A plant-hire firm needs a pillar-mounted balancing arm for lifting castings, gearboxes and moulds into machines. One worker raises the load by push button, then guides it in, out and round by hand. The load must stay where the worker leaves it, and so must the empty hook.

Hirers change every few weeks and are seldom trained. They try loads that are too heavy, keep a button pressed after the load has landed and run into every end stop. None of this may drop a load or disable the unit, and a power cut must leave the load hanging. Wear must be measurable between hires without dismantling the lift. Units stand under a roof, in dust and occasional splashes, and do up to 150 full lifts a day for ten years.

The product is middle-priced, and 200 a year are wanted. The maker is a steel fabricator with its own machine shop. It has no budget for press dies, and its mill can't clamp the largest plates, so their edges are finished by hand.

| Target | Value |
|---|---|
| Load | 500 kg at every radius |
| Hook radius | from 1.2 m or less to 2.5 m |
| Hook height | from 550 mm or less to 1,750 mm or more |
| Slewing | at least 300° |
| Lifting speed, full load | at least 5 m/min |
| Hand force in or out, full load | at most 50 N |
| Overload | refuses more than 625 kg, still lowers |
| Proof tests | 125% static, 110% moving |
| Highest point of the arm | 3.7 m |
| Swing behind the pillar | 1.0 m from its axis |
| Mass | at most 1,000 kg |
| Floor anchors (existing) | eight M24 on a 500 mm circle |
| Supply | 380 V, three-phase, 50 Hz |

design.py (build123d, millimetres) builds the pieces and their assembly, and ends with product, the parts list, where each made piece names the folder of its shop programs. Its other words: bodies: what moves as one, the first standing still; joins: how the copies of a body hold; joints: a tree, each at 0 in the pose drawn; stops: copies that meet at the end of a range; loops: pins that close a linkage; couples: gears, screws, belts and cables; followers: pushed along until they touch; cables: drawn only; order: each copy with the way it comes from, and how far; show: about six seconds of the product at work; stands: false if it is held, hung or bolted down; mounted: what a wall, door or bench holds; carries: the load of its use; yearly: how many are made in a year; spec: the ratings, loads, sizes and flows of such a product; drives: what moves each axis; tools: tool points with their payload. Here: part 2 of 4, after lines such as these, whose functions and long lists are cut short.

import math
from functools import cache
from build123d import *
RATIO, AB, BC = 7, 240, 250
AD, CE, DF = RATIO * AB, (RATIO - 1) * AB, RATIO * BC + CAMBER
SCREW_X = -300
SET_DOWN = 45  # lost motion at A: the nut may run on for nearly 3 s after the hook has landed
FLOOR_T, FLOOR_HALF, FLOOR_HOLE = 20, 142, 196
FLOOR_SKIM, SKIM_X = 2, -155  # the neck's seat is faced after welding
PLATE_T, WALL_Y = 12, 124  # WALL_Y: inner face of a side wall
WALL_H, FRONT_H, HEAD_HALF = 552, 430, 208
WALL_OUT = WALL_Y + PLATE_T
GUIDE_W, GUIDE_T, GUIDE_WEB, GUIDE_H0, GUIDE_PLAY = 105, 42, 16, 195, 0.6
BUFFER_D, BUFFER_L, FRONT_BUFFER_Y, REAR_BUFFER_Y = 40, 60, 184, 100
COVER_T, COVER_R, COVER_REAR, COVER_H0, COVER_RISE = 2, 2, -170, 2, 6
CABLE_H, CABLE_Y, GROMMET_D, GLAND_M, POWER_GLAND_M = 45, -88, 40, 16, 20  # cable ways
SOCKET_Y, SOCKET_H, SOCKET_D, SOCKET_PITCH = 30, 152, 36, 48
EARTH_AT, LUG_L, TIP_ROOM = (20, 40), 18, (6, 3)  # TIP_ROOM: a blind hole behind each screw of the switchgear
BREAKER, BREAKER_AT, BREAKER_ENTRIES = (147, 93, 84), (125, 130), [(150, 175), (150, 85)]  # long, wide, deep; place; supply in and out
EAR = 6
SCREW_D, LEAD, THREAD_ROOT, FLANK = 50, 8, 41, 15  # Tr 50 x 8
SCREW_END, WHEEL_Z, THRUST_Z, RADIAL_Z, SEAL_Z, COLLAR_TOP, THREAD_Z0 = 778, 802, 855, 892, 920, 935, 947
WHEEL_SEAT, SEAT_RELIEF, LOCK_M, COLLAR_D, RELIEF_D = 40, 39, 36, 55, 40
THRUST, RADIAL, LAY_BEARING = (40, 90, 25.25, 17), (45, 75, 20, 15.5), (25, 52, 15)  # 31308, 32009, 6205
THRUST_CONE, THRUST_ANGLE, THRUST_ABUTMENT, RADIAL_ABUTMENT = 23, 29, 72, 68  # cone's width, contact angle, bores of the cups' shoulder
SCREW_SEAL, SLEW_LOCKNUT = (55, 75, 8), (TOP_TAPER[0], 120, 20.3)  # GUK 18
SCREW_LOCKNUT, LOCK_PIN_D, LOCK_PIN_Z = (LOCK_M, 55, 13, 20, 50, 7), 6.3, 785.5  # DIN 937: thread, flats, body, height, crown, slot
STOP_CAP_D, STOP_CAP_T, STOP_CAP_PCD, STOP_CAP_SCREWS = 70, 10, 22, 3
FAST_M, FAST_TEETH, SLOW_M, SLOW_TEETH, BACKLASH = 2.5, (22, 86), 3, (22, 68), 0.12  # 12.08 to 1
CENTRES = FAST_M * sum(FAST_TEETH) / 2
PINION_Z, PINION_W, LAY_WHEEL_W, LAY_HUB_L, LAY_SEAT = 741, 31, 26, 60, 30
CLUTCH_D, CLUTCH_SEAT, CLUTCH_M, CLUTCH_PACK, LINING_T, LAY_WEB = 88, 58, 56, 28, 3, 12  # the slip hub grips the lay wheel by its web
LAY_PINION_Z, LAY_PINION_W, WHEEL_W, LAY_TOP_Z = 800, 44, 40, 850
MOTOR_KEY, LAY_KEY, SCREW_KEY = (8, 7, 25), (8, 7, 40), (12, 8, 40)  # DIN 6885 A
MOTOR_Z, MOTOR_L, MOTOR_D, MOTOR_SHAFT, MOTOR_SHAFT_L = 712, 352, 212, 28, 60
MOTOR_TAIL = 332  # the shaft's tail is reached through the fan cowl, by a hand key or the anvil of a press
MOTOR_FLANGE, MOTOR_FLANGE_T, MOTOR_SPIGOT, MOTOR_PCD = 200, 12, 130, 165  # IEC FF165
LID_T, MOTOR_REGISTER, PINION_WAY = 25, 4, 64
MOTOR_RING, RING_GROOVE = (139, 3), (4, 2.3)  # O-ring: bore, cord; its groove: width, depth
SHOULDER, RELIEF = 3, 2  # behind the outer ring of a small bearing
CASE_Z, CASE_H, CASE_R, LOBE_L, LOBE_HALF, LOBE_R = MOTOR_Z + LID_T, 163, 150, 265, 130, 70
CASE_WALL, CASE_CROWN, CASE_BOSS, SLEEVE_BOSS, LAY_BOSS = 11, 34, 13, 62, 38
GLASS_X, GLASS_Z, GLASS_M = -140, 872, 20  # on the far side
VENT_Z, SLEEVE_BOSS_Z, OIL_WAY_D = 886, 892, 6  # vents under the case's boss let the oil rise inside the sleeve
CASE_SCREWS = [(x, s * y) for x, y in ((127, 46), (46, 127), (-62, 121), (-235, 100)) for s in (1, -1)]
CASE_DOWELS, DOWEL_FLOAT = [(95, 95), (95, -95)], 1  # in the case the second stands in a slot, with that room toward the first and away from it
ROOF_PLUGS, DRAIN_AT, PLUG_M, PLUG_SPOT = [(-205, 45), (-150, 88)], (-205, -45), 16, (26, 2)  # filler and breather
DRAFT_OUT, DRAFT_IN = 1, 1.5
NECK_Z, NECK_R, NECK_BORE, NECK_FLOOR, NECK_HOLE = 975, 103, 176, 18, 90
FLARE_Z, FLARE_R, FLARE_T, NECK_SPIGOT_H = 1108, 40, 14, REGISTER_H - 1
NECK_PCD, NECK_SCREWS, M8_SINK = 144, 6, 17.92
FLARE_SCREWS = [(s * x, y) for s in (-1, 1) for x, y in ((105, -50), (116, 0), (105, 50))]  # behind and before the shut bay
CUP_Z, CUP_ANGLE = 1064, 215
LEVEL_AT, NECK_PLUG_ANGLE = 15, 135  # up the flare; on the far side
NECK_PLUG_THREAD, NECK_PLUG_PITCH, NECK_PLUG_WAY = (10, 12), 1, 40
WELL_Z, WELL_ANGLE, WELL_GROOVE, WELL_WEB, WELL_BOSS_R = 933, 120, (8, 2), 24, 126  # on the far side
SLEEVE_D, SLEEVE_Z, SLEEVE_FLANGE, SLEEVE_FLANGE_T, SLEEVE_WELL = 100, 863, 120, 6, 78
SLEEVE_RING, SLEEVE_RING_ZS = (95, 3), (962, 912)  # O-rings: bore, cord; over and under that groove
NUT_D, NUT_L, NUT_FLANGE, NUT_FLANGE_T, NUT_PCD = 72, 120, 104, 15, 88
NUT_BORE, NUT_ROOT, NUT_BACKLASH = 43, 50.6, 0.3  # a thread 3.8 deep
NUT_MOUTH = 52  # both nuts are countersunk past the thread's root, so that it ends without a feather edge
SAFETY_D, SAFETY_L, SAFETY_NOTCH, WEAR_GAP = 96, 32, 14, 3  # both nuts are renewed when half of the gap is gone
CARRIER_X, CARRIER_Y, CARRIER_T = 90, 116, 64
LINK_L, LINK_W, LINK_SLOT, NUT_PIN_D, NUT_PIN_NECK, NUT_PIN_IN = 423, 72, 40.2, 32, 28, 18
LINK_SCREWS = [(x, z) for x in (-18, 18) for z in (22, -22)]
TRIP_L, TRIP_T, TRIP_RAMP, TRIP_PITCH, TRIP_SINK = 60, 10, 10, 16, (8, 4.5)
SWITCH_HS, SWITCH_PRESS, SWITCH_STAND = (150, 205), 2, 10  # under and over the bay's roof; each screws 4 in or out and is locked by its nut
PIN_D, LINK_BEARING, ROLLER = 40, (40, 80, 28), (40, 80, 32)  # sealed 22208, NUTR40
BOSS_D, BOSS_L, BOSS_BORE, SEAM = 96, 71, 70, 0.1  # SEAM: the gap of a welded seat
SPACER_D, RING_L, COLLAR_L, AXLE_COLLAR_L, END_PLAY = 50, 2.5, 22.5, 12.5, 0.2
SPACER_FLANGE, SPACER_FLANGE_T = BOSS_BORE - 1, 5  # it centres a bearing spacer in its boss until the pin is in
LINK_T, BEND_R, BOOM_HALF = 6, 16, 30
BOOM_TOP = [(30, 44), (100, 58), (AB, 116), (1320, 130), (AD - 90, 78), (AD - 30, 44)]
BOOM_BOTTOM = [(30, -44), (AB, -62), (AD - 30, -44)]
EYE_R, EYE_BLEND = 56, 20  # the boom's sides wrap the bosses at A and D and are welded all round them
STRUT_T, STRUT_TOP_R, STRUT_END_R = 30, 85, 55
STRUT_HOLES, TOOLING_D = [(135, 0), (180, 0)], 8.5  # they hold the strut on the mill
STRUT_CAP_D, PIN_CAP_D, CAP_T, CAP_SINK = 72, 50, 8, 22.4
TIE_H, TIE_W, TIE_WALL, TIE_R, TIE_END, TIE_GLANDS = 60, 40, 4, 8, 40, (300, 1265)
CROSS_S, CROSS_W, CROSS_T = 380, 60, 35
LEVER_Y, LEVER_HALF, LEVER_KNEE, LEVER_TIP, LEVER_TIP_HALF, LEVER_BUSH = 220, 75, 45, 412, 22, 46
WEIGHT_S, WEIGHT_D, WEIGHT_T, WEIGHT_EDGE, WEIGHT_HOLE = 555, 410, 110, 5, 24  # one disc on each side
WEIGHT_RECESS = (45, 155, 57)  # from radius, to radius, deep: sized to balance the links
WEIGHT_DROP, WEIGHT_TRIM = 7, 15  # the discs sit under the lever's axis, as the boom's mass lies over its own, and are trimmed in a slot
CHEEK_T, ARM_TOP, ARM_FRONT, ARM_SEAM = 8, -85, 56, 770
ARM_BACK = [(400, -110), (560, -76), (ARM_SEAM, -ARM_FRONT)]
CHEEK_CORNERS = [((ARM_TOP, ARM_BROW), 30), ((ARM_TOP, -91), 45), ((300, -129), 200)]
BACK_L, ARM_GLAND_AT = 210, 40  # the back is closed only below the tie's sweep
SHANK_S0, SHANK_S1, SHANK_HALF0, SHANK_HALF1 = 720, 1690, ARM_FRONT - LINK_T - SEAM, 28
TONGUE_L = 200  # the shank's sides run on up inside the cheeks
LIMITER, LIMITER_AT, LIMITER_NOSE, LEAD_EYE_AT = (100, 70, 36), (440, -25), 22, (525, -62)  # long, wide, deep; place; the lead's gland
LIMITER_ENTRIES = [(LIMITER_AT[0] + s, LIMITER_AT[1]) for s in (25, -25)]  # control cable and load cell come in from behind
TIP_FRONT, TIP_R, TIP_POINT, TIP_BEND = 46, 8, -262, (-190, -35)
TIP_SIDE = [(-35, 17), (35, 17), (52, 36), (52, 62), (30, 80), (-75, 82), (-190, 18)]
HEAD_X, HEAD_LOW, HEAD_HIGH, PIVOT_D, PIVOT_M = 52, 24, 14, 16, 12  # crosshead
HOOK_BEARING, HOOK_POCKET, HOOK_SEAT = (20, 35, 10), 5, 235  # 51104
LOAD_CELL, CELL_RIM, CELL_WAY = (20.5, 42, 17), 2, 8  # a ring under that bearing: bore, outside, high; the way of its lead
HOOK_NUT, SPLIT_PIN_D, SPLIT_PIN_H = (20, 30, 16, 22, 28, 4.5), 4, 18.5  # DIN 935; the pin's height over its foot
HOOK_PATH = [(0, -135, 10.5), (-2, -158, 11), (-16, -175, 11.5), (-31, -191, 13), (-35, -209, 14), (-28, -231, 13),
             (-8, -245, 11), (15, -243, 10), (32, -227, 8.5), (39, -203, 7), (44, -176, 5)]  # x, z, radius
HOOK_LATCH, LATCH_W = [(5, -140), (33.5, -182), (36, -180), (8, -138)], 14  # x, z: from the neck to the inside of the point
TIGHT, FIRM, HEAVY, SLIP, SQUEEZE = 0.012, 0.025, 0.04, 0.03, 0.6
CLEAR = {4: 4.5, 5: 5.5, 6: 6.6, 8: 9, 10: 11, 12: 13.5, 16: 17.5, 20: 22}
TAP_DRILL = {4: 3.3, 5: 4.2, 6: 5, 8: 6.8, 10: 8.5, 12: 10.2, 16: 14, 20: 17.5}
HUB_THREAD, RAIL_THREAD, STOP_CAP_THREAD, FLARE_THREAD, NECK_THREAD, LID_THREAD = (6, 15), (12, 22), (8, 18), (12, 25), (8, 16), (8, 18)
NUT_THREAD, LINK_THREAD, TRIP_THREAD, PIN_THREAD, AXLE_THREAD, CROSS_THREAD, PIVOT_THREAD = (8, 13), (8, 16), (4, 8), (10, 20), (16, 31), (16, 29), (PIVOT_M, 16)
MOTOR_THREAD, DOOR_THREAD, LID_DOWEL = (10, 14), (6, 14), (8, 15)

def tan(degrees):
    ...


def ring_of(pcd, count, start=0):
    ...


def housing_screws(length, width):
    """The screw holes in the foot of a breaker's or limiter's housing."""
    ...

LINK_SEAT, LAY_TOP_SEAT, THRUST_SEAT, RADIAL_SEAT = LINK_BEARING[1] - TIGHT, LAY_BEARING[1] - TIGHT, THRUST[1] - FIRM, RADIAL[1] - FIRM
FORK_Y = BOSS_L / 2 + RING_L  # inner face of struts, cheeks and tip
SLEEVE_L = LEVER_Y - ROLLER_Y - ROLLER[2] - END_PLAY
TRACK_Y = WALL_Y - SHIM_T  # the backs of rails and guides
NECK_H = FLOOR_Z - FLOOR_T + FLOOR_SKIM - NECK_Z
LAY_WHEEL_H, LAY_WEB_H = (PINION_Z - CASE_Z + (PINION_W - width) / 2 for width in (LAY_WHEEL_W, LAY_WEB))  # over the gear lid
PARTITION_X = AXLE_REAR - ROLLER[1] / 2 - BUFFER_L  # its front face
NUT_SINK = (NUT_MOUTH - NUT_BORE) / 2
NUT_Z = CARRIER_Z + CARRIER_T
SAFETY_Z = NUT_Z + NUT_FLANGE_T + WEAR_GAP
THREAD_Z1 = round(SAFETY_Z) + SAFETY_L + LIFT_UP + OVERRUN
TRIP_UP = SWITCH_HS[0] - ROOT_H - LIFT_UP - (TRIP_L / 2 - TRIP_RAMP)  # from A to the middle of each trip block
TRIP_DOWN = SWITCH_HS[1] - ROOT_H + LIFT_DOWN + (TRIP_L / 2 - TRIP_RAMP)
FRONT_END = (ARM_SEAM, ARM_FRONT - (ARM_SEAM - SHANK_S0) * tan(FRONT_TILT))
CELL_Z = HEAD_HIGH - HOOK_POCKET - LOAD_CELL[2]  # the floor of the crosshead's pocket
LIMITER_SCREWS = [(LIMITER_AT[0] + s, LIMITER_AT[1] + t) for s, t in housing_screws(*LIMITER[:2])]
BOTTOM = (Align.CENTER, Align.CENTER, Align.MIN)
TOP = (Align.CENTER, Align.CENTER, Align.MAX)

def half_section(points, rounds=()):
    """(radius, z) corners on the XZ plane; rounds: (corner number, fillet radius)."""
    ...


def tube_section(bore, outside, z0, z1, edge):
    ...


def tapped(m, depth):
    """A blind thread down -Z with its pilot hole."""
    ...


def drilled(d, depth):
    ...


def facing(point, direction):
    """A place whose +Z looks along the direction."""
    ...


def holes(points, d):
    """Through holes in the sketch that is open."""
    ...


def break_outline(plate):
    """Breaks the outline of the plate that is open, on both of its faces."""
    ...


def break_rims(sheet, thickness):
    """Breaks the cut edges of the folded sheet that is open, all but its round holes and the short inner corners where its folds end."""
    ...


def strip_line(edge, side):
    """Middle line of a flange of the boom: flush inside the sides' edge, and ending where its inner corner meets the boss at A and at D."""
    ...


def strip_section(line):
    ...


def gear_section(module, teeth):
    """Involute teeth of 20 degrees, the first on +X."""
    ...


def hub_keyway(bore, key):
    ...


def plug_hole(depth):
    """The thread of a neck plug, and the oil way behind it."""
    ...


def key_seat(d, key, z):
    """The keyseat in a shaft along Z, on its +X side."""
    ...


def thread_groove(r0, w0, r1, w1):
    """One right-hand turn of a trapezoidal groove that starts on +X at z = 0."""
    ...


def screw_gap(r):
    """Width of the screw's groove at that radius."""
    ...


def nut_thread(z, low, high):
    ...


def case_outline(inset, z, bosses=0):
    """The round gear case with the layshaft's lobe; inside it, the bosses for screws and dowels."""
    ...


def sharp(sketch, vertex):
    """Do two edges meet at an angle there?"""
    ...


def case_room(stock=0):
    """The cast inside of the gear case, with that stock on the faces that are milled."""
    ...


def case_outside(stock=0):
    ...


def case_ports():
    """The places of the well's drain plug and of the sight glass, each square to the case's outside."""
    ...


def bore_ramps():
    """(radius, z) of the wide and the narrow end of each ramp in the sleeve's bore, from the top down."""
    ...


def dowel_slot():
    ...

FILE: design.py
def make_gear_case():
    """Origin: the screw's axis on the joint with the lid."""
    top, lay, seat = NECK_Z - CASE_Z, LAY_TOP_Z - CASE_Z, LAY_TOP_SEAT / 2
    mouth, upper, lower = bore_ramps()
    with BuildPart() as case:
        add(case_outside())
        add(case_room(), mode=Mode.SUBTRACT)
        revolve(half_section([(0, 0), (SLEEVE_D / 2, 0), *reversed(lower), *upper, *reversed(mouth), (0, top)]), mode=Mode.SUBTRACT)
        with Locations((-CENTRES, 0, lay)):
            Cylinder(seat, LAY_BEARING[2] + END_PLAY, align=BOTTOM, mode=Mode.SUBTRACT)
            Cylinder(seat - SHOULDER, LAY_BEARING[2] + RELIEF, align=BOTTOM, mode=Mode.SUBTRACT)
        with Locations((0, 0, top)), PolarLocations(NECK_PCD / 2, NECK_SCREWS, 30):
            add(tapped(*NECK_THREAD), mode=Mode.SUBTRACT)
            Cylinder(TAP_DRILL[NECK_THREAD[0]] / 2, CASE_CROWN + 6, align=TOP, mode=Mode.SUBTRACT)
        with Locations(*[facing((x, y, 0), (0, 0, -1)) for x, y in CASE_SCREWS]):
            add(tapped(*LID_THREAD), mode=Mode.SUBTRACT)
        with Locations(facing((*CASE_DOWELS[0], 0), (0, 0, -1))):
            add(drilled(*LID_DOWEL), mode=Mode.SUBTRACT)
        extrude(dowel_slot(), LID_DOWEL[1], dir=(0, 0, 1), mode=Mode.SUBTRACT)
        with Locations(*[(x, y, CASE_H) for x, y in ROOF_PLUGS]):
            Cylinder(PLUG_M / 2, 40, mode=Mode.SUBTRACT)
            with Locations((0, 0, -PLUG_SPOT[1])):
                Cylinder(PLUG_SPOT[0] / 2, 5, align=BOTTOM, mode=Mode.SUBTRACT)
        drain, glass = case_ports()
        with Locations(drain):
            plug_hole(WELL_BOSS_R)
        with Locations(glass):
            Cylinder(GLASS_M / 2, 3 * CASE_WALL, mode=Mode.SUBTRACT)
    return case.part


def make_gear_lid():
    seat, (width, depth) = LAY_BEARING[1] / 2, RING_GROOVE
    with BuildPart() as lid:
        extrude(case_outline(0, 0), LID_T)
        break_outline(lid)
        Hole(PINION_WAY / 2)
        Cylinder(MOTOR_SPIGOT / 2, MOTOR_REGISTER, align=BOTTOM, mode=Mode.SUBTRACT)
        Cone(MOTOR_SPIGOT / 2 + 0.5, MOTOR_SPIGOT / 2, 0.5, align=BOTTOM, mode=Mode.SUBTRACT)
        add(make_ring(sum(MOTOR_RING) - width, sum(MOTOR_RING) + width, depth), mode=Mode.SUBTRACT)
        with Locations(*[facing((x, y, 0), (0, 0, -1)) for x, y in ring_of(MOTOR_PCD, 4, 45)]):
            add(tapped(*MOTOR_THREAD), mode=Mode.SUBTRACT)
        with Locations((-CENTRES, 0, LID_T)):
            Cylinder(seat, LAY_BEARING[2], align=TOP, mode=Mode.SUBTRACT)
            Cylinder(seat - SHOULDER, LAY_BEARING[2] + RELIEF, align=TOP, mode=Mode.SUBTRACT)
            Cone(seat, seat + 0.5, 0.5, align=TOP, mode=Mode.SUBTRACT)
        with Locations(*[(x, y, LID_T) for x, y in CASE_DOWELS]):
            add(drilled(*LID_DOWEL), mode=Mode.SUBTRACT)
        for points, d in ((CASE_SCREWS, CLEAR[8]), ([DRAIN_AT], PLUG_M)):
            with Locations(*points):
                Hole(d / 2)
    return lid.part


def neck_outside():
    """(radius, z) of the neck's cast outside, from its foot up."""
    flare = FLARE_Z - NECK_Z
    return [(NECK_R, 0), (NECK_R + flare * tan(DRAFT_OUT), flare), (FLOOR_HALF - 2, NECK_H - FLOOR_SKIM - FLARE_T)]


def level_port():
    """The place of the level plug, square to the neck's flare."""
    _, waist, flare = (Vector(r, 0, z) for r, z in neck_outside())
    slope = (flare - waist).normalized()
    return Rot(0, 0, NECK_PLUG_ANGLE) * facing(waist + slope * LEVEL_AT, (slope.Z, 0, -slope.X))


def make_neck():
    top, spigot, bore = NECK_H, FLOOR_HOLE / 2 - 0.05, NECK_BORE / 2
    end, recess = top + NECK_SPIGOT_H, SLEEVE_FLANGE / 2
    with BuildPart() as neck:
        revolve(half_section([
            *neck_outside(), (FLOOR_HALF - 2, top), (spigot, top), (spigot, end - 1), (spigot - 1, end), (bore + 1, end), (bore, end - 1),
            (bore, NECK_FLOOR), (NECK_HOLE / 2, NECK_FLOOR), (NECK_HOLE / 2, SLEEVE_FLANGE_T), (recess, SLEEVE_FLANGE_T), (recess, 0.5), (recess + 0.5, 0)],
            [(1, FLARE_R)]))
        with Locations((0, 0, NECK_FLOOR)), PolarLocations(NECK_PCD / 2, NECK_SCREWS, 30):
            Cylinder(CLEAR[8] / 2, NECK_FLOOR, align=TOP, mode=Mode.SUBTRACT)
            Cone(0, M8_SINK / 2, M8_SINK / 2, align=TOP, mode=Mode.SUBTRACT)
        with Locations(*[(x, y, top) for x, y in FLARE_SCREWS]):
            add(tapped(*FLARE_THREAD), mode=Mode.SUBTRACT)
        with Locations(Rot(0, 0, CUP_ANGLE) * facing((NECK_R, 0, CUP_Z - NECK_Z), (1, 0, 0))):
            Cylinder(5, 40, mode=Mode.SUBTRACT)
        with Locations(level_port()):
            plug_hole(NECK_PLUG_WAY)
    return neck.part


def sleeve_grooves():
    """From, to and depth of the grooves round the sleeve, from the lowest up."""
    rings = [(z - NECK_Z, z - NECK_Z + RING_GROOVE[0], RING_GROOVE[1]) for z in SLEEVE_RING_ZS]
    return sorted([*rings, (WELL_Z - NECK_Z - WELL_GROOVE[0] / 2, WELL_Z - NECK_Z + WELL_GROOVE[0] / 2, WELL_GROOVE[1])])


def make_bearing_sleeve():
    """Origin: under the flange. Both cups bear on its inner shoulder; the nut comes down into the well over the seal."""
    out, flange, well = SLEEVE_D / 2 - 0.02, SLEEVE_FLANGE / 2 - 0.02, SLEEVE_WELL / 2
    low, thrust, radial, seal = (z - NECK_Z for z in (SLEEVE_Z, THRUST_Z + THRUST[2], RADIAL_Z, SEAL_Z + SCREW_SEAL[2]))
    pocket, seat, wide, narrow = (d / 2 for d in (THRUST_SEAT, RADIAL_SEAT, THRUST_ABUTMENT, RADIAL_ABUTMENT))
    top, step = SLEEVE_FLANGE_T, radial - 6
    with BuildPart() as sleeve:
        revolve(half_section([
            (pocket + 0.5, low), (out - 1, low), (out, low + 1), (out, 0), (flange, 0), (flange, top - 0.5), (flange - 0.5, top), (well + 1, top), (well, top - 1),
            (well, seal + 5), (seat, seal + 1), (seat, radial), (narrow, radial), (narrow, step), (wide, step), (wide, thrust), (pocket, thrust), (pocket, low + 0.5)]))
        for z0, z1, depth in sleeve_grooves():
            add(make_ring(SLEEVE_D - 2 * depth, SLEEVE_FLANGE, z1 - z0, z0), mode=Mode.SUBTRACT)
        with Locations(*[(0, 0, z - NECK_Z) for z in (VENT_Z, WELL_Z)]):
            Cylinder(OIL_WAY_D / 2, SLEEVE_FLANGE, rotation=(90, 0, 0), mode=Mode.SUBTRACT)
    return sleeve.part


def screw_blank():
    """The lift screw before its thread, keyseat and holes are cut; origin at the start of the thread.
    The locknut draws wheel, thrust cone and spacer ring up tight against a shoulder; that ring is shimmed to 0.05 of end float."""
    end, wheel, thrust, shoulder, collar, relief, length = (z - THREAD_Z0 for z in (
        SCREW_END, WHEEL_Z, THRUST_Z, THRUST_Z + THRUST_CONE + RING_L, RADIAL_Z + RADIAL[2], COLLAR_TOP, THREAD_Z1))
    lock, seat, cone, shaft, big, crest = (d / 2 for d in (LOCK_M, WHEEL_SEAT - SLIP, THRUST[0] + FIRM, RADIAL[0] + FIRM, COLLAR_D, SCREW_D))
    with BuildPart() as screw:
        revolve(half_section([
            (0, end), (lock - 1, end), (lock, end + 1), (lock, wheel + 1), (lock - 1.2, wheel + 1), (lock - 1.2, wheel + 4), (seat - 1, wheel + 4), (seat, wheel + 5),
            (seat, thrust - 3), (SEAT_RELIEF / 2, thrust - 3), (SEAT_RELIEF / 2, thrust), (cone, thrust), (cone, shoulder), (shaft - 0.5, shoulder),
            (shaft, shoulder + 0.5), (shaft, collar), (big, collar), (big, relief - 2), (big - 1, relief), (RELIEF_D / 2, relief), (RELIEF_D / 2, 0),
            (crest, 0), (crest, length - 5), (crest - 5, length), (0, length)]))
    return screw.part


def make_lift_screw():
    root, out = THREAD_ROOT / 2, SCREW_D / 2 + 1
    with BuildPart() as screw:
        add(screw_blank())
        extrude(key_seat(WHEEL_SEAT, SCREW_KEY, (WHEEL_Z + THRUST_Z) / 2 - THREAD_Z0), 10, mode=Mode.SUBTRACT)
        with Locations(*[(0, 0, LEAD * (k - 0.5)) for k in range((THREAD_Z1 - THREAD_Z0) // LEAD + 1)]):
            add(thread_groove(root, screw_gap(root), out, screw_gap(out)), mode=Mode.SUBTRACT)
        with Locations((0, 0, LOCK_PIN_Z - THREAD_Z0)):
            Cylinder(LOCK_PIN_D / 2, 2 * LOCK_M, rotation=(90, 0, 0), mode=Mode.SUBTRACT)
        with Locations(*[(x, y, THREAD_Z1 - THREAD_Z0) for x, y in ring_of(STOP_CAP_PCD, STOP_CAP_SCREWS)]):
            add(tapped(*STOP_CAP_THREAD), mode=Mode.SUBTRACT)
    return screw.part


def make_stop_cap():
    """The dead stop on the screw's free end."""
    with BuildPart() as cap:
        Cylinder(STOP_CAP_D / 2, STOP_CAP_T, align=BOTTOM)
        chamfer(cap.edges().sort_by(Axis.Z)[-1], 1)
        with Locations((0, 0, STOP_CAP_T)), PolarLocations(STOP_CAP_PCD / 2, STOP_CAP_SCREWS):
            CounterSinkHole(CLEAR[8] / 2, M8_SINK / 2, counter_sink_angle=90)
    return cap.part


def nut_blank():
    """Origin: under the flange."""
    out, flange, bore, low = NUT_D / 2 - 0.02, NUT_FLANGE / 2, NUT_BORE / 2, NUT_FLANGE_T - NUT_L
    with BuildPart() as nut:
        revolve(half_section([(NUT_MOUTH / 2, low), (out - 1, low), (out, low + 1), (out, 0), (flange, 0), (flange, NUT_FLANGE_T - 0.5),
                              (flange - 0.5, NUT_FLANGE_T), (NUT_MOUTH / 2, NUT_FLANGE_T), (bore, NUT_FLANGE_T - NUT_SINK), (bore, low + NUT_SINK)]))
    return nut.part


def make_lift_nut():
    with BuildPart() as nut:
        add(nut_blank())
        nut_thread(NUT_Z, NUT_FLANGE_T - NUT_L, NUT_FLANGE_T)
        with PolarLocations(NUT_PCD / 2, 4, 45):
            Hole(CLEAR[NUT_THREAD[0]] / 2)
    return nut.part


def safety_nut_blank():
    out, mouth, bore = SAFETY_D / 2, NUT_MOUTH / 2, NUT_BORE / 2
    with BuildPart() as nut:
        revolve(half_section([(mouth, 0), (out - 1, 0), (out, 1), (out, SAFETY_L - 1), (out - 1, SAFETY_L), (mouth, SAFETY_L),
                              (bore, SAFETY_L - NUT_SINK), (bore, NUT_SINK)]))
    return nut.part


def make_safety_nut():
    """It runs unloaded over the lift nut, held from turning by the heads of that nut's screws, and takes the load if that nut strips."""
    with BuildPart() as nut:
        add(safety_nut_blank())
        nut_thread(SAFETY_Z, 0, SAFETY_L)
        with BuildSketch():
            with PolarLocations(NUT_PCD / 2 + SAFETY_NOTCH / 2, 4, 45):
                SlotCenterToCenter(SAFETY_NOTCH, SAFETY_NOTCH)
        extrude(amount=SAFETY_L, mode=Mode.SUBTRACT)
    return nut.part


def make_nut_carrier():
    with BuildPart() as carrier:
        Box(CARRIER_X, CARRIER_Y, CARRIER_T)
        Hole(NUT_D / 2)
        chamfer(carrier.edges().filter_by(GeomType.CIRCLE).sort_by(Axis.Z)[-1], 1)
        with Locations((0, 0, CARRIER_T / 2)), PolarLocations(NUT_PCD / 2, 4, 45):
            add(tapped(*NUT_THREAD), mode=Mode.SUBTRACT)
        for side in (1, -1):
            with Locations(facing((0, side * CARRIER_Y / 2, 0), (0, side, 0))):
                Cylinder(NUT_PIN_D / 2, NUT_PIN_IN, align=TOP, mode=Mode.SUBTRACT)
                Cone(NUT_PIN_D / 2, NUT_PIN_D / 2 + 0.5, 0.5, align=TOP, mode=Mode.SUBTRACT)
            with Locations(*[facing((x, side * CARRIER_Y / 2, z), (0, side, 0)) for x, z in LINK_SCREWS]):
                add(tapped(*LINK_THREAD), mode=Mode.SUBTRACT)
    return carrier.part


def make_nut_pin():
    """Tight in the carrier; the link plate slips over its neck and shuts it in."""
    tight, slack, shoulder, end = (NUT_PIN_D + HEAVY) / 2, (NUT_PIN_NECK - SLIP) / 2, NUT_PIN_IN - END_PLAY, NUT_PIN_IN + PLATE_T
    with BuildPart() as pin:
        revolve(half_section([(0, 0), (tight - 1, 0), (tight, 2), (tight, shoulder), (slack, shoulder), (slack, end - 1), (slack - 1, end), (0, end)]))
    return pin.part


def trip_screws():
    return [middle + s * TRIP_PITCH / 2 for middle in (TRIP_UP, TRIP_DOWN) for s in (1, -1)]


def link_slot(width):
    """The load holds the root shaft in the upper end."""
    with BuildSketch() as slot:
        with Locations((0, -SET_DOWN / 2)):
            SlotCenterToCenter(SET_DOWN, width, rotation=90)
    return slot.sketch


def make_link_plate():
    """Origin: A. The root shaft comes in from below the XY plane."""
    with BuildPart() as link:
        with BuildSketch():
            Rectangle(LINK_W, LINK_L + CARRIER_T / 2, align=(Align.CENTER, Align.MAX))
            Circle(LINK_W / 2)
            add(link_slot(LINK_SLOT), mode=Mode.SUBTRACT)
            holes([(0, -LINK_L)], NUT_PIN_NECK)
            holes([(x, z - LINK_L) for x, z in LINK_SCREWS], CLEAR[8])
        extrude(amount=PLATE_T)
        chamfer(link.edges().group_by(Axis.Z)[0].filter_by(lambda e: abs(e.center().X) < LINK_W / 2 - 1 and -LINK_L / 2 < e.center().Y < LINK_W / 2 - 1), 1)
        break_outline(link)
        with Locations(*[facing((LINK_W / 2, y, PLATE_T / 2), (1, 0, 0)) for y in trip_screws()]):
            add(tapped(*TRIP_THREAD), mode=Mode.SUBTRACT)
    return link.part


def make_trip_block():
    half, low = TRIP_L / 2, TRIP_T - TRIP_RAMP * tan(30)
    with BuildPart() as block:
        with BuildSketch(Plane.XZ):
            Polygon((-half, 0), (half, 0), (half, low), (half - TRIP_RAMP, TRIP_T), (TRIP_RAMP - half, TRIP_T), (-half, low), align=None)
        extrude(amount=PLATE_T / 2, both=True)
        with Locations((0, 0, TRIP_T)), GridLocations(TRIP_PITCH, 0, 2, 1):
            CounterBoreHole(CLEAR[4] / 2, TRIP_SINK[0] / 2, TRIP_SINK[1])
    return block.part


def make_motor_pinion():
    with BuildPart() as gear:
        extrude(gear_section(FAST_M, FAST_TEETH[0]), PINION_W, dir=(0, 0, 1))
        Hole((MOTOR_SHAFT - HEAVY) / 2)
        chamfer(gear.edges().filter_by(GeomType.CIRCLE).filter_by(lambda e: e.is_closed), 0.5)
        hub_keyway(MOTOR_SHAFT, MOTOR_KEY)
    return gear.part


def lay_wheel_blank():
    """Origin: its underside. It sits on the slip hub, between the linings."""
    bore, recess, tip = CLUTCH_SEAT / 2, CLUTCH_D / 2 + 2, FAST_M * (FAST_TEETH[1] + 2) / 2
    z0, z1 = (LAY_WHEEL_W - LAY_WEB) / 2, (LAY_WHEEL_W + LAY_WEB) / 2
    with BuildPart() as blank:
        revolve(half_section([(bore + 0.5, z0), (recess, z0), (recess, 0), (tip, 0), (tip, LAY_WHEEL_W), (recess, LAY_WHEEL_W),
                              (recess, z1), (bore + 0.5, z1), (bore, z1 - 0.5), (bore, z0 + 0.5)]))
    return blank.part


def cut_teeth(module, teeth, z0, z1):
    """The gaps that a hob leaves between those heights."""
    with BuildSketch(Plane.XY.offset(z0)) as gaps:
        Circle(module * (teeth + 4) / 2)
        add(gear_section(module, teeth), mode=Mode.SUBTRACT)
    return extrude(gaps.sketch, z1 - z0, dir=(0, 0, 1), mode=Mode.PRIVATE)


def make_lay_wheel():
    with BuildPart() as gear:
        add(lay_wheel_blank())
        add(cut_teeth(FAST_M, FAST_TEETH[1], -1, LAY_WHEEL_W + 1), mode=Mode.SUBTRACT)
    return gear.part


def layshaft_blank():
    """Origin: the shoulder on the lower bearing."""
    end, seat, waist, tip = (LAY_BEARING[0] + TIGHT) / 2, (LAY_SEAT - SLIP) / 2, 19, SLOW_M * (SLOW_TEETH[0] + 2) / 2
    z0, top, w = LAY_PINION_Z - CASE_Z, LAY_TOP_Z - CASE_Z, LAY_BEARING[2]
    with BuildPart() as blank:
        revolve(half_section([
            (0, -w), (end - 0.5, -w), (end, 0.5 - w), (end, 0), (seat - 0.5, 0), (seat, 0.5), (seat, LAY_HUB_L), (waist, LAY_HUB_L), (waist, z0), (tip, z0),
            (tip, z0 + LAY_PINION_W), (16, z0 + LAY_PINION_W), (16, top), (end, top), (end, top + w - 0.5), (end - 0.5, top + w), (0, top + w)]))
    return blank.part


def make_layshaft():
    with BuildPart() as shaft:
        add(layshaft_blank())
        add(cut_teeth(SLOW_M, SLOW_TEETH[0], LAY_HUB_L, LAY_TOP_Z - CASE_Z), mode=Mode.SUBTRACT)
        extrude(key_seat(LAY_SEAT, LAY_KEY, LAY_HUB_L / 2), 10, mode=Mode.SUBTRACT)
    return shaft.part


def screw_wheel_blank():
    bore, hub, tip, top = WHEEL_SEAT / 2, 35, SLOW_M * (SLOW_TEETH[1] + 2) / 2, THRUST_Z - WHEEL_Z
    with BuildPart() as blank:
        revolve(half_section([(bore + 0.5, 0), (tip, 0), (tip, WHEEL_W), (hub, WHEEL_W), (hub, top - 1), (hub - 1, top),
                              (bore + 1, top), (bore, top - 1), (bore, 0.5)]))
    return blank.part


def make_screw_wheel():
    with BuildPart() as gear:
        add(screw_wheel_blank())
        add(cut_teeth(SLOW_M, SLOW_TEETH[1], -1, WHEEL_W + 1), mode=Mode.SUBTRACT)
        hub_keyway(WHEEL_SEAT, SCREW_KEY)
    return gear.part


# ---- Linkage
def make_link_boss():
    out, seat, bore, end = BOSS_D / 2, LINK_SEAT / 2, BOSS_BORE / 2, BOSS_L / 2
    half = [(bore, end - LINK_BEARING[2]), (seat, end - LINK_BEARING[2]), (seat, end - 1), (seat + 1, end), (out - 0.5, end), (out, end - 0.5)]
    with BuildPart() as boss:
        revolve(half_section(half + [(r, -z) for r, z in reversed(half)]))
    return boss.part


def make_boom_side():
    with BuildPart() as side:
        with BuildSketch() as outline:
            Polygon(*BOOM_BOTTOM, *reversed(BOOM_TOP), align=None)
            fillet(outline.vertices().filter_by(lambda v: BOOM_TOP[0][0] < v.X < BOOM_TOP[-1][0]), BEND_R + LINK_T)
            with Locations((0, 0), (AD, 0)):
                Circle(EYE_R)
            fillet([v for v in outline.vertices() if sharp(outline, v)], EYE_BLEND)
            holes([(0, 0), (AB, 0), (AD, 0)], BOSS_D + 2 * SEAM)
        extrude(amount=LINK_T)
        break_outline(side)
    return side.part


def make_boom_top():
    with BuildPart() as flange:
        extrude(strip_section(strip_line(BOOM_TOP, -1)), BOOM_HALF - LINK_T, both=True)
    return flange.part


def make_boom_bottom():
    with BuildPart() as flange:
        extrude(strip_section(strip_line(BOOM_BOTTOM, 1)), BOOM_HALF - LINK_T, both=True)
    return flange.part


def strut_outline():
    slope = math.asin((STRUT_TOP_R - STRUT_END_R) / BC)
    top, end = ((x + r * math.sin(slope), r * math.cos(slope)) for x, r in ((0, STRUT_TOP_R), (BC, STRUT_END_R)))
    with BuildSketch() as outline:
        with BuildLine():
            ThreePointArc(top, (-STRUT_TOP_R, 0), (top[0], -top[1]))
            Line((top[0], -top[1]), (end[0], -end[1]))
            ThreePointArc((end[0], -end[1]), (BC + STRUT_END_R, 0), end)
            Line(end, top)
        make_face()
    return outline.sketch


def make_strut():
    """Origin: B on the inner face."""
    seat = LINK_SEAT / 2
    with BuildPart() as strut:
        extrude(strut_outline(), STRUT_T, dir=(0, 0, 1))
        break_outline(strut)
        Hole(PIN_D / 2)
        Cone(PIN_D / 2 + 1, PIN_D / 2, 1, align=BOTTOM, mode=Mode.SUBTRACT)
        with Locations(*STRUT_HOLES):
            Hole(TOOLING_D / 2)
        with Locations((BC, 0)):
            Hole(BOSS_BORE / 2)
            Cylinder(seat, LINK_BEARING[2], align=BOTTOM, mode=Mode.SUBTRACT)
            Cone(seat + 1, seat, 1, align=BOTTOM, mode=Mode.SUBTRACT)
    return strut.part


def link_pin(length, m=0, depth=0):
    """A ground pin about its middle, tapped at both ends if it has caps."""
    with BuildPart() as pin:
        Cylinder(PIN_D / 2 - 0.005, length)
        chamfer(pin.edges().filter_by(GeomType.CIRCLE), 1)
        if m:
            with Locations(*[facing((0, 0, s * length / 2), (0, 0, s)) for s in (1, -1)]):
                add(tapped(m, depth), mode=Mode.SUBTRACT)
    return pin.part

def make_root_shaft():
    return link_pin(2 * (TRACK_Y - GUIDE_WEB) - 1)


def make_strut_pin():
    return link_pin(2 * (FORK_Y + STRUT_T - END_PLAY), *PIN_THREAD)


def make_arm_pin():
    return link_pin(2 * (FORK_Y + CHEEK_T - END_PLAY), *PIN_THREAD)


def make_axle():
    return link_pin(2 * (LEVER_Y + PLATE_T + END_PLAY), *AXLE_THREAD)


def spacer(length):
    with BuildPart() as tube:
        revolve(tube_section(PIN_D + 0.2, SPACER_D, 0, length, 0.5))
    return tube.part


def make_spacer_collar():
    return spacer(COLLAR_L)


def make_axle_collar():
    return spacer(AXLE_COLLAR_L)


def make_bearing_spacer():
    length = BOSS_L - 2 * LINK_BEARING[2]
    with BuildPart() as tube:
        add(spacer(length))
        revolve(tube_section(SPACER_D - 2, SPACER_FLANGE, (length - SPACER_FLANGE_T) / 2, (length + SPACER_FLANGE_T) / 2, 0.5))
    return tube.part


def make_axle_sleeve():
    return spacer(SLEEVE_L)


def pin_cap(d):
    with BuildPart() as cap:
        Cylinder(d / 2, CAP_T, align=BOTTOM)
        chamfer(cap.edges().sort_by(Axis.Z)[-1], 2)
        with Locations((0, 0, CAP_T)):
            CounterSinkHole(CLEAR[10] / 2, CAP_SINK / 2, counter_sink_angle=90)
    return cap.part


def make_strut_cap():
    return pin_cap(STRUT_CAP_D)


def make_pin_cap():
    return pin_cap(PIN_CAP_D)


def make_tie():
    """Origin: C. Both ends are coped for the bosses."""
    with BuildPart() as tie:
        with BuildSketch(Plane.YZ.offset(TIE_END)):
            RectangleRounded(TIE_H, TIE_W, TIE_R)
            RectangleRounded(TIE_H - 2 * TIE_WALL, TIE_W - 2 * TIE_WALL, TIE_R - TIE_WALL, mode=Mode.SUBTRACT)
        extrude(amount=CE - 2 * TIE_END)
        with Locations((0, 0), (CE, 0)):
            Cylinder(BOSS_D / 2 + SEAM, 2 * TIE_W, mode=Mode.SUBTRACT)
        with Locations(*[facing((s, -TIE_H / 2, 0), (0, -1, 0)) for s in TIE_GLANDS]):
            Cylinder(GLAND_M / 2, 4 * TIE_WALL, mode=Mode.SUBTRACT)
    return tie.part


def make_cross_bar():
    length = LEVER_Y - TIE_W / 2
    with BuildPart() as bar:
        Box(CROSS_W, CROSS_T, length, align=BOTTOM)
        with Locations((0, 0, length)):
            add(tapped(*CROSS_THREAD), mode=Mode.SUBTRACT)
    return bar.part


def make_lever():
    """Origin: C."""
    with BuildPart() as lever:
        with BuildSketch() as outline:
            Polygon((-WEIGHT_S, -LEVER_HALF), (LEVER_KNEE, -LEVER_HALF), (LEVER_TIP, -LEVER_TIP_HALF), (LEVER_TIP, LEVER_TIP_HALF),
                    (LEVER_KNEE, LEVER_HALF), (-WEIGHT_S, LEVER_HALF), align=None)
            fillet(outline.vertices().group_by(Axis.X)[-1], 6)
            fillet(outline.vertices().group_by(Axis.X)[1], 300)
            with Locations((-WEIGHT_S, 0)):
                Circle(LEVER_HALF)
            holes([(0, 0)], LEVER_BUSH)
            holes([(CROSS_S, 0)], CLEAR[16])
            with Locations((-WEIGHT_S, -WEIGHT_DROP)):
                SlotCenterToCenter(2 * WEIGHT_TRIM, CLEAR[20], mode=Mode.SUBTRACT)
        extrude(amount=PLATE_T)
        break_outline(lever)
    return lever.part


def make_counterweight():
    """The face for the lever at z = 0."""
    inner, outer, deep = WEIGHT_RECESS
    lean, rim, hole = deep * tan(2), WEIGHT_D / 2, WEIGHT_HOLE / 2
    with BuildPart() as disc:
        revolve(half_section([(hole, 0), (inner, 0), (inner + lean, deep), (outer - lean, deep), (outer, 0), (rim, 0),
                              (rim - WEIGHT_T * tan(DRAFT_OUT), WEIGHT_T), (hole, WEIGHT_T)], [(2, 20), (3, 20), (6, WEIGHT_EDGE)]))
    return disc.part


def make_arm_cheek():
    """Origin: D."""
    with BuildPart() as cheek:
        with BuildSketch() as outline:
            Polygon(FRONT_END, *[p for p, _ in CHEEK_CORNERS], *ARM_BACK, align=None)
            for p, radius in CHEEK_CORNERS:
                fillet(outline.vertices().sort_by_distance((*p, 0))[0], radius)
            holes([(0, 0), (BC, 0)], PIN_D)
        extrude(amount=CHEEK_T)
        break_outline(cheek)
        with Locations((0, 0, CHEEK_T), (BC, 0, CHEEK_T)):
            Cone(PIN_D / 2, PIN_D / 2 + 1, 1, align=TOP, mode=Mode.SUBTRACT)
    return cheek.part


def make_far_cheek():
    """It carries the load limiter, on its face at z = 0."""
    with BuildPart() as cheek:
        add(make_arm_cheek())
        for points, d in ((LIMITER_SCREWS, 4), (LIMITER_ENTRIES, GLAND_M), ([LEAD_EYE_AT], 6)):
            with Locations(*points):
                Hole(d / 2)
    return cheek.part


def make_arm_front():
    with BuildPart() as plate:
        Box(ARM_SEAM - ARM_TOP - CHEEK_CORNERS[0][1], 2 * FORK_Y, LINK_T, align=(Align.MAX, Align.CENTER, Align.MIN))
        break_outline(plate)
    return plate.part


def make_arm_back():
    """Its outer face at z = 0."""
    with BuildPart() as plate:
        Box(BACK_L, 2 * FORK_Y, LINK_T, align=(Align.MIN, Align.CENTER, Align.MIN))
        with Locations((ARM_GLAND_AT, 0)):
            Hole(GLAND_M / 2)
    return plate.part


def make_shank_side():
    with BuildPart() as side:
        with BuildSketch() as outline:
            Polygon((0, -SHANK_HALF0), (SHANK_S1 - SHANK_S0, -SHANK_HALF1), (SHANK_S1 - SHANK_S0, SHANK_HALF1), (0, SHANK_HALF0), align=None)
            Rectangle(TONGUE_L, 2 * SHANK_HALF0, align=(Align.MAX, Align.CENTER))
            fillet(outline.vertices().group_by(Axis.X)[0], 30)
        extrude(amount=LINK_T)
        break_outline(side)
    return side.part


def make_shank_face():
    with BuildPart() as plate:
        Box(SHANK_S1 - SHANK_S0, 2 * (FORK_Y - LINK_T), LINK_T, align=(Align.MIN, Align.CENTER, Align.MIN))
    return plate.part


def tip_blank():
    """A folded channel about F, as cut: the pointed web at z = 0, the cheeks up."""
    outer = TIP_R + LINK_T
    web, (start, end) = FORK_Y - TIP_R, TIP_BEND
    with BuildPart() as tip:
        with BuildSketch():
            Polygon((TIP_POINT, -4), (start - 6, -web), (end, -web), (end, web), (start - 6, web), (TIP_POINT, 4), align=None)
        extrude(amount=LINK_T)
        with BuildSketch(Plane.YZ.offset(start)):
            with Locations((web, outer)):
                Circle(outer)
                Circle(TIP_R, mode=Mode.SUBTRACT)
                Rectangle(outer, outer, align=(Align.MIN, Align.MAX), mode=Mode.INTERSECT)
        extrude(amount=end - start)
        with BuildSketch(Plane.XZ.offset(-FORK_Y)):
            Polygon((start, outer), (end, outer), *TIP_SIDE, align=None)
            holes([(0, TIP_FRONT)], PIVOT_D)
        extrude(amount=-LINK_T)
        mirror(about=Plane.XZ)
    return tip.part


def make_tip():
    with BuildPart() as tip:
        add(tip_blank())
        break_rims(tip, LINK_T)
    return tip.part


def make_crosshead():
    """Origin: F."""
    half, pocket = FORK_Y - 0.5, LOAD_CELL[1] / 2 + 0.1
    with BuildPart() as block:
        with Locations((0, 0, -HEAD_LOW)):
            Box(HEAD_X, 2 * half, HEAD_LOW + HEAD_HIGH, align=BOTTOM)
        with Locations((0, 0, HEAD_HIGH)):
            CounterBoreHole(HOOK_BEARING[0] / 2 + 0.1, pocket, HEAD_HIGH - CELL_Z)
        with Locations(facing((0, 0, 0), (-1, 0, 0))):
            Cylinder(CELL_WAY / 2, HEAD_X, align=BOTTOM, mode=Mode.SUBTRACT)
        with Locations(*[facing((0, s * half, 0), (0, s, 0)) for s in (1, -1)]):
            add(tapped(*PIVOT_THREAD), mode=Mode.SUBTRACT)
    return block.part


# ---- Bought parts
def shank(m, length):
    edge = min(0.6, 0.12 * m)
    return [(0, -length), (m / 2 - edge, -length), (m / 2, edge - length), (m / 2, 0)]


def hexagon(flats):
    with BuildSketch() as sketch:
        RegularPolygon(flats / 2, 6, major_radius=False)
    return sketch.sketch


@cache
def make_socket_screw(m, length):
    head, key = {4: (7, 3), 5: (8.5, 4), 6: (10, 5), 8: (13, 6), 10: (16, 8), 12: (18, 10)}[m]
    with BuildPart() as screw:
        revolve(half_section([*shank(m, length), (head / 2, 0), (head / 2, 0.9 * m), (head / 2 - 0.09 * m, m), (0, m)]))
        extrude(Pos(0, 0, m) * hexagon(key), -0.55 * m, mode=Mode.SUBTRACT)
    return screw.part


@cache
def make_button_screw(m, length):
    head, high, key = {4: (7.6, 2.2, 2.5), 5: (9.5, 2.75, 3), 6: (10.5, 3.3, 4), 8: (14, 4.4, 5)}[m]
    with BuildPart() as screw:
        revolve(half_section([*shank(m, length), (head / 2, 0), (head / 2, 0.15 * high), (0.45 * head, 0.4 * high), (0.24 * head, high), (0, high)]))
        extrude(Pos(0, 0, high) * hexagon(key), -0.6 * high, mode=Mode.SUBTRACT)
    return screw.part


@cache
def make_sunk_screw(m, length):
    with BuildPart() as screw:
        revolve(half_section([*shank(m, length)[:3], (m / 2, -0.62 * m), (1.12 * m, 0), (0, 0)]))
        extrude(hexagon(0.6 * m), -0.44 * m, mode=Mode.SUBTRACT)
    return screw.part


def make_set_screw(m, length):
    with BuildPart() as screw:
        revolve(half_section([*shank(m, length), (0, 0)]))
        extrude(hexagon(m / 2), -0.6 * m, mode=Mode.SUBTRACT)
    return screw.part


def hex_body(flats, high):
    corner = flats / 2 / math.cos(math.radians(30)) + 0.01
    edge = (corner - flats / 2) * 0.8
    with BuildPart() as body:
        extrude(hexagon(flats), high)
        revolve(half_section([(0, 0), (flats / 2 - 0.01, 0), (corner, edge), (corner, high - edge), (flats / 2 - 0.01, high), (0, high)]), mode=Mode.INTERSECT)
    return body.part


@cache
def make_hex_bolt(m, length):
    with BuildPart() as bolt:
        add(hex_body(*{10: (16, 6.4)}.get(m, (1.5 * m, 0.625 * m))))
        revolve(half_section([*shank(m, length), (0, 0)]))
    return bolt.part


def make_nut(m, high, insert=0):
    with BuildPart() as nut:
        add(hex_body(1.5 * m, high))
        if insert:
            with Locations((0, 0, high)):
                Cone(0.7 * m, 0.6 * m, insert, align=BOTTOM)
        Hole(m / 2)
    return nut.part


def make_castle_nut(m, flats, body, high, crown, slot):
    with BuildPart() as nut:
        add(hex_body(flats, body))
        Cylinder(crown / 2, high, align=BOTTOM)
        Hole(m / 2)
        with Locations((0, 0, body)), PolarLocations(0, 3, angular_range=180):
            Box(slot, 2 * crown, high - body, align=BOTTOM, mode=Mode.SUBTRACT)
    return nut.part


def make_split_pin(d, crown, slot):
    """Along Y about the axis of a castle nut, its eye at -Y and its legs spread against the corners of the slot."""
    fork = math.sqrt(crown ** 2 - slot ** 2) / 2 - slot / 2 + 0.29 * d
    with BuildPart() as pin:
        Cylinder(0.46 * d, crown + 1, rotation=(90, 0, 0))
        with Locations((0, -crown / 2 - 0.75 * d, 0)):
            Torus(0.68 * d, d / 4)
        for side in (1, -1):
            with Locations(Pos(0, fork, 0) * Rot(0, 0, side * 45)):
                Box(0.4 * d, 1.75 * d, 0.75 * d, align=(Align.CENTER, Align.MIN, Align.CENTER))
    return pin.part


@cache
def make_ring(bore, outside, width, z=0):
    """A washer, a bush or one ring of a bearing."""
    with BuildPart() as ring:
        with Locations((0, 0, z)):
            Cylinder(outside / 2, width, align=BOTTOM)
        Hole(bore / 2)
    return ring.part


def make_bearing(size):
    bore, outside, width = size
    a, b, land, lip = bore / 2, outside / 2, bore / 2 + 0.16 * (outside - bore), outside / 2 - 0.14 * (outside - bore)
    race = lambda gap: [(land + gap, 0.3 * width + gap), (land - 2 + gap, 0.4 * width + gap), (land - 2 + gap, 0.6 * width - gap), (land + gap, 0.7 * width - gap)]
    with BuildPart() as inner:
        revolve(half_section([(a, 0.5), (a + 0.5, 0), (land, 0), *race(0), (land, width), (a + 0.5, width), (a, width - 0.5)]))
    with BuildPart() as outer:
        revolve(half_section([(land + 0.03, 0.4), *race(0.03), (land + 0.03, width - 0.4), (lip, width - 0.4), (lip, width), (b - 0.5, width),
                              (b, width - 0.5), (b, 0.5), (b - 0.5, 0), (lip, 0), (lip, 0.4)]))
    return inner.part, outer.part


def make_track_roller():
    bore, outside, width = ROLLER
    with BuildPart() as tyre:
        revolve(tube_section(55.1, outside, 1, width - 1, 1))
    return make_ring(bore, 55, width), tyre.part


def make_thrust_bearing(size):
    """Shaft washer with its balls at z = 0, housing washer above."""
    bore, outside, width = size
    return make_ring(bore, outside - 0.6, 0.65 * width), make_ring(bore + 1, outside, 0.35 * width, 0.65 * width)


def make_taper_bearing(size, angle=15, short=0, corner=0):
    """Cone with its rollers, wide end at z = 0, and cup; short: how far the cone ends before the cup's back; corner: of its bore."""
    bore, outside, width, cup = size
    section, face, end = (outside - bore) / 2, width - cup, width - short
    wide = outside / 2 - 0.15 * section
    race = lambda z: wide - (z - face) * tan(angle)
    with BuildPart() as cone:
        revolve(half_section([(bore / 2, 0), (bore / 2 + 0.43 * section, 0), (wide - 1, face - 0.1 * section), (wide, face), (race(end - 1), end - 1),
                              (bore / 2 + 0.3 * section, end), (bore / 2, end)], [(0, corner)] if corner else []))
    with BuildPart() as ring:
        revolve(half_section([(wide + 0.02, face), (outside / 2, face), (outside / 2, width), (race(width) + 0.02, width)]))
    return cone.part, ring.part


def make_slip_hub():
    """The keyed hub with its flange, on the layshaft's lower bearing; and its nut, disc springs and pressure plate, on the upper lining."""
    bore, seat, thread, out = LAY_SEAT / 2, CLUTCH_SEAT / 2 - 0.02, CLUTCH_M / 2, CLUTCH_D / 2
    flange, pack = LAY_WEB_H - LINING_T, LAY_WEB_H + LAY_WEB + LINING_T
    with BuildPart() as hub:
        revolve(half_section([(bore + 0.5, 0), (19, 0), (19, 2), (out, 2), (out, flange), (seat, flange), (seat, pack + 2), (thread, pack + 3), (thread, LAY_HUB_L - 1),
                              (thread - 1, LAY_HUB_L), (bore + 1, LAY_HUB_L), (bore, LAY_HUB_L - 1), (bore, 0.5)]))
        hub_keyway(LAY_SEAT, LAY_KEY)
    with BuildPart() as nut:
        revolve(half_section([(seat + 0.2, 0), (out, 0), (out, 5), (out - 3, 5), (out - 3, 14), (out - 4, 14), (out - 4, CLUTCH_PACK), (thread, CLUTCH_PACK),
                              (thread, 14), (seat + 0.2, 14)]))
        with Locations((0, 0, CLUTCH_PACK)), PolarLocations(out - 4, 4):
            Box(7, 8, 12, align=TOP, mode=Mode.SUBTRACT)
    return hub.part, nut.part


def make_lip_seal(size):
    bore, outside, width = size
    a, b = bore / 2, outside / 2
    with BuildPart() as seal:
        revolve(half_section([(a + 1, 0), (b, 0), (b, width), (b - 2, width), (b - 2, 2), (a + 3, 2), (a + 3, width - 1), (a + 1, width - 1), (a, width - 2.5), (a + 1, 2)]))
    return seal.part


def make_locknut(m, outside, width):
    with BuildPart() as nut:
        Cylinder(outside / 2, width, align=BOTTOM)
        Hole(m / 2)
        with PolarLocations(outside / 2, 4):
            Box(outside / 15, outside / 11, 2 * width, mode=Mode.SUBTRACT)
    return nut.part


def make_dowel(d, length):
    with BuildPart() as dowel:
        Cylinder(d / 2, length, align=BOTTOM)
        chamfer(dowel.edges().filter_by(GeomType.CIRCLE), d / 10)
    return dowel.part


def make_spring_pin(d, length):
    with BuildPart() as pin:
        revolve(half_section([(0.3 * d, 0), (d / 2 - 0.6, 0), (d / 2, 2), (d / 2, length - 2), (d / 2 - 0.6, length), (0.3 * d, length)]))
        Box(d, 0.8, length, align=(Align.MIN, Align.CENTER, Align.MIN), mode=Mode.SUBTRACT)
    return pin.part


def make_o_ring(bore, cord):
    with BuildPart() as ring:
        Torus((bore + cord) / 2, cord / 2)
    return ring.part


def make_key(key, shaft):
    """It lies in its seat on the +X side of a shaft along Z."""
    with BuildPart() as bar:
        extrude(key_seat(shaft, key, 0), key[1])
    return bar.part


def make_motor():
    """Brake motor, frame 100L: the flange's face at z = 0, the shaft up."""
    r, cowl, frame = MOTOR_D / 2, 135 - MOTOR_L, 88
    with BuildPart() as stator:
        revolve(half_section([
            (0, 3.5), (MOTOR_SPIGOT / 2 - 0.02, 3.5), (MOTOR_SPIGOT / 2 - 0.02, 0), (MOTOR_FLANGE / 2, 0), (MOTOR_FLANGE / 2, -MOTOR_FLANGE_T), (frame, -30),
            (frame, cowl), (r, cowl), (r, -MOTOR_L), (0, -MOTOR_L)], [(8, 20)]))
        with Locations((0, 0, -34)), PolarLocations(frame - 2, 36, 5):
            Box(r - frame, 4, -34 - cowl, align=(Align.MIN, Align.CENTER, Align.MAX))
        with BuildSketch(Plane.XY.offset(-190)):
            with Locations((-128, 0)):
                RectangleRounded(96, 108, 10)
        extrude(amount=160)
        with Locations(facing((-176, -20, -90), (-1, 0, 0))):
            Cylinder(13, 18, align=BOTTOM)
        with Locations((0, 0, -MOTOR_L)), GridLocations(20, 20, 6, 6):
            Box(14, 14, 8, mode=Mode.SUBTRACT)
        with PolarLocations(MOTOR_PCD / 2, 4, 45):
            Cylinder(6, MOTOR_FLANGE_T, align=TOP, mode=Mode.SUBTRACT)
            with Locations((14, 0, -MOTOR_FLANGE_T)):
                Box(60, 36, 38, align=TOP, mode=Mode.SUBTRACT)
        revolve(half_section([(0, 4), (15.05, 4), (15.05, -44), (50, -44), (50, -196), (15.05, -196), (15.05, -MOTOR_L), (0, -MOTOR_L)]), mode=Mode.SUBTRACT)
    with BuildPart() as rotor:
        shaft = MOTOR_SHAFT / 2
        revolve(half_section([(0, MOTOR_SHAFT_L), (shaft - 1, MOTOR_SHAFT_L), (shaft, MOTOR_SHAFT_L - 1), (shaft, 0), (15, 0), (15, -44.1), (49.6, -44.1),
                              (49.6, -195.9), (15, -195.9), (15, -MOTOR_TAIL), (0, -MOTOR_TAIL)]))
        extrude(key_seat(MOTOR_SHAFT, MOTOR_KEY, PINION_Z + PINION_W / 2 - MOTOR_Z), 10, mode=Mode.SUBTRACT)
    return stator.part, rotor.part


def make_hook():
    """Forged shank hook with its spring latch shut, about F."""
    stem, collar, top = HOOK_BEARING[0] / 2, -HEAD_LOW - 0.5, HEAD_HIGH - HOOK_POCKET + HOOK_BEARING[2] + 27
    with BuildPart() as hook:
        spine = Edge.make_spline([Vector(x, 0, z) for x, z, _ in HOOK_PATH], [Vector(0, 0, -1), Vector(0.25, 0, 1)])
        for x, z, radius in HOOK_PATH:
            with BuildSketch(Plane((x, 0, z), (0, 1, 0), spine.tangent_at(Vector(x, 0, z)))):
                Circle(radius)
        loft()
        revolve(half_section([(0, top), (stem - 1, top), (stem, top - 1), (stem, collar), (19, collar), (19, collar - 12), (13.5, collar - 40), (11.5, -142), (0, -142)]))
        with BuildSketch(Plane.XZ):
            Polygon(*HOOK_LATCH, align=None)
        extrude(amount=LATCH_W / 2, both=True)
        with Locations((0, 0, HEAD_HIGH - HOOK_POCKET + HOOK_BEARING[2] + SPLIT_PIN_H)):
            Cylinder(SPLIT_PIN_D / 2, 4 * stem, rotation=(90, 0, 0), mode=Mode.SUBTRACT)
    return hook.part


def make_pivot_screw():
    shoulder = LINK_T + 1
    with BuildPart() as screw:
        revolve(half_section([*shank(PIVOT_M, 13), (PIVOT_D / 2 - 0.04, 0), (PIVOT_D / 2 - 0.04, shoulder), (12, shoulder), (12, shoulder + 7), (11, shoulder + 8), (0, shoulder + 8)]))
        extrude(Pos(0, 0, shoulder + 8) * hexagon(8), -5, mode=Mode.SUBTRACT)
    return screw.part


def make_buffer():
    with BuildPart() as buffer:
        revolve(half_section([*shank(10, PLATE_T), (BUFFER_D / 2, 0), (BUFFER_D / 2, BUFFER_L), (0, BUFFER_L)], [(5, 6)]))
    return buffer.part


def make_standoff():
    length = HEAD_HALF - COVER_T - WALL_OUT
    with BuildPart() as post:
        extrude(hexagon(10), length)
        revolve(half_section([*shank(6, 10), (0, 0)]))
        with Locations((0, 0, length)):
            Cylinder(3, 14, align=TOP, mode=Mode.SUBTRACT)
    return post.part


def make_fitting(m, length, flats, body, high, bore=0):
    """A gland, plug, sight glass, oil cup or inlet: thread below z = 0, hexagon and body above."""
    with BuildPart() as fitting:
        revolve(half_section([*shank(m, length), (0, 0)]))
        add(hex_body(flats, 6))
        if high:
            revolve(half_section([(0, 6), (body / 2, 6), (body / 2, high), (0, high)], [(2, body / 6)]))
        if bore:
            Hole(bore / 2)
    return fitting.part


def make_bush(d, bore, length):
    """A rubber cable bush or plug for a hole of that diameter, its rim on z = 0."""
    d += SQUEEZE
    with BuildPart() as bush:
        revolve(half_section([(bore / 2, -length), (d / 2 - 0.5, -length), (d / 2, 1 - length), (d / 2, 0), (d / 2 + 3, 0), (d / 2 + 2, 2.5), (bore / 2, 2.5)]))
    return bush.part


def make_limit_switch():
    """Body on z = 0 and below, threaded neck and roller plunger above."""
    reach = PARTITION_X + SWITCH_STAND - (SCREW_X + LINK_W / 2 + TRIP_T - SWITCH_PRESS)
    with BuildPart() as body:
        Box(50, 18, 25, align=TOP)
        Cylinder(6, 34, align=BOTTOM)
        with Locations((0, 0, -6)):
            Cylinder(4.05, 40, align=BOTTOM, mode=Mode.SUBTRACT)
    with BuildPart() as plunger:
        Cylinder(4, reach - 6, align=BOTTOM)
        with Locations((0, 0, reach - 4.75)):
            Cylinder(4.75, 4, rotation=(90, 0, 0))
    return body.part, plunger.part


def make_switchgear(size):
    """A contactor, relay, transformer or terminal strip."""
    _, _, width, length, depth = size
    poles = max(round(width / 15), 2)
    with BuildPart() as unit:
        Box(width, length, depth - 12, align=BOTTOM)
        Box(width, length / 2, depth, align=BOTTOM)
        Box(12, length + 4 * EAR - 2, 3, align=BOTTOM)
        with GridLocations(0, length + 2 * EAR, 1, 2):
            Hole(CLEAR[4] / 2)
        with Locations((0, 0, depth - 12)), GridLocations(width / poles, 0.76 * length, poles, 2):
            Cylinder(3, 8, mode=Mode.SUBTRACT)
    return unit.part


def housing(size):
    """A sealed housing on z = 0, with a foot at either end; cables come in through its back, inside a gasket."""
    length, width, depth = size
    with BuildPart() as case:
        with BuildSketch():
            RectangleRounded(length, width, 8)
        extrude(amount=depth)
        fillet(case.edges().group_by(Axis.Z)[-1], 3)
        with BuildSketch():
            RectangleRounded(length + 4 * EAR, width, 8)
            holes(housing_screws(length, width), CLEAR[4])
        extrude(amount=3)
    return case.part


def make_breaker():
    """With its start button, and a mushroom that trips it and latches."""
    with BuildPart() as breaker:
        add(housing(BREAKER))
        with Locations((-35, 0, BREAKER[2])):
            Cylinder(11, 4, align=BOTTOM)
        revolve(Pos(20, 0, BREAKER[2]) * half_section([(0, 0), (14, 0), (14, 22), (20, 22), (20, 34), (0, 34)], [(4, 8)]), Axis((20, 0, 0), (0, 0, 1)))
    return breaker.part


def make_load_limiter():
    """With its three setting keys; the pendant's lead leaves through a gland at its +X end."""
    length, _, depth = LIMITER
    with BuildPart() as limiter:
        add(housing(LIMITER))
        with Locations((0, 0, depth)), GridLocations(20, 0, 3, 1):
            Cylinder(5, 1, align=BOTTOM)
        with Locations(facing((length / 2, 0, depth / 2), (1, 0, 0))):
            Cylinder(9.5, LIMITER_NOSE, align=BOTTOM)
            Cylinder(4, LIMITER_NOSE, align=BOTTOM, mode=Mode.SUBTRACT)
    return limiter.part


def make_load_cell():
    """Its rim centres the hook's bearing."""
    bore, outside, high = LOAD_CELL
    with BuildPart() as cell:
        Cylinder(outside / 2, high + CELL_RIM, align=BOTTOM)
        with Locations((0, 0, high + CELL_RIM)):
            CounterBoreHole(bore / 2, HOOK_BEARING[1] / 2 + 0.1, CELL_RIM)
    return cell.part


def make_eye_screw():
    with BuildPart() as eye:
        revolve(half_section([*shank(6, CHEEK_T), (8.5, 0), (8.5, 3), (5, 8), (0, 8)]))
        with Locations((0, 0, 17)):
            Torus(11, 3, rotation=(0, 90, 0))
    return eye.part


def make_socket():
    """Square-flanged control socket with its plug screwed on."""
    with BuildPart() as socket:
        with BuildSketch():
            RectangleRounded(SOCKET_PITCH + 14, SOCKET_PITCH + 14, 6)
            with GridLocations(SOCKET_PITCH, SOCKET_PITCH, 2, 2):
                Circle(CLEAR[4] / 2, mode=Mode.SUBTRACT)
        extrude(amount=3)
        revolve(half_section([(0, -22), (SOCKET_D / 2, -22), (SOCKET_D / 2, 14), (0, 14)]))
        with Locations((0, 0, 14)):
            Cylinder(14, 10, align=TOP, mode=Mode.SUBTRACT)
            Box(4, 31, 10, align=TOP, mode=Mode.SUBTRACT)
    with BuildPart() as plug:
        revolve(half_section([(0, 4), (14, 4), (14, 14), (21, 14), (21, 28), (16, 30), (16, 44), (9, 52), (0, 52)]))
        with Locations((0, 0, 14)):
            Box(4, 31, 10, align=TOP)
    return socket.part, plug.part


def make_cable_clip():
    with BuildPart() as clip:
        with BuildSketch(Plane.XZ):
            with Locations((-6, 0)):
                Rectangle(20, 2, align=Align.MIN)
            with Locations((14, 6.5)):
                Circle(6.5)
                Circle(4, mode=Mode.SUBTRACT)
        extrude(amount=6, both=True)
        Hole(CLEAR[5] / 2)
    return clip.part


def make_ring_lug():
    """Its barrel points along +Y."""
    with BuildPart() as lug:
        with BuildSketch():
            Circle(6)
            Rectangle(6, LUG_L, align=(Align.CENTER, Align.MIN))
            holes([(0, 0)], 6.4)
        extrude(amount=1)
        with Locations((0, LUG_L - 4, 3)):
            Cylinder(2.8, 8, rotation=(90, 0, 0))
    return lug.part
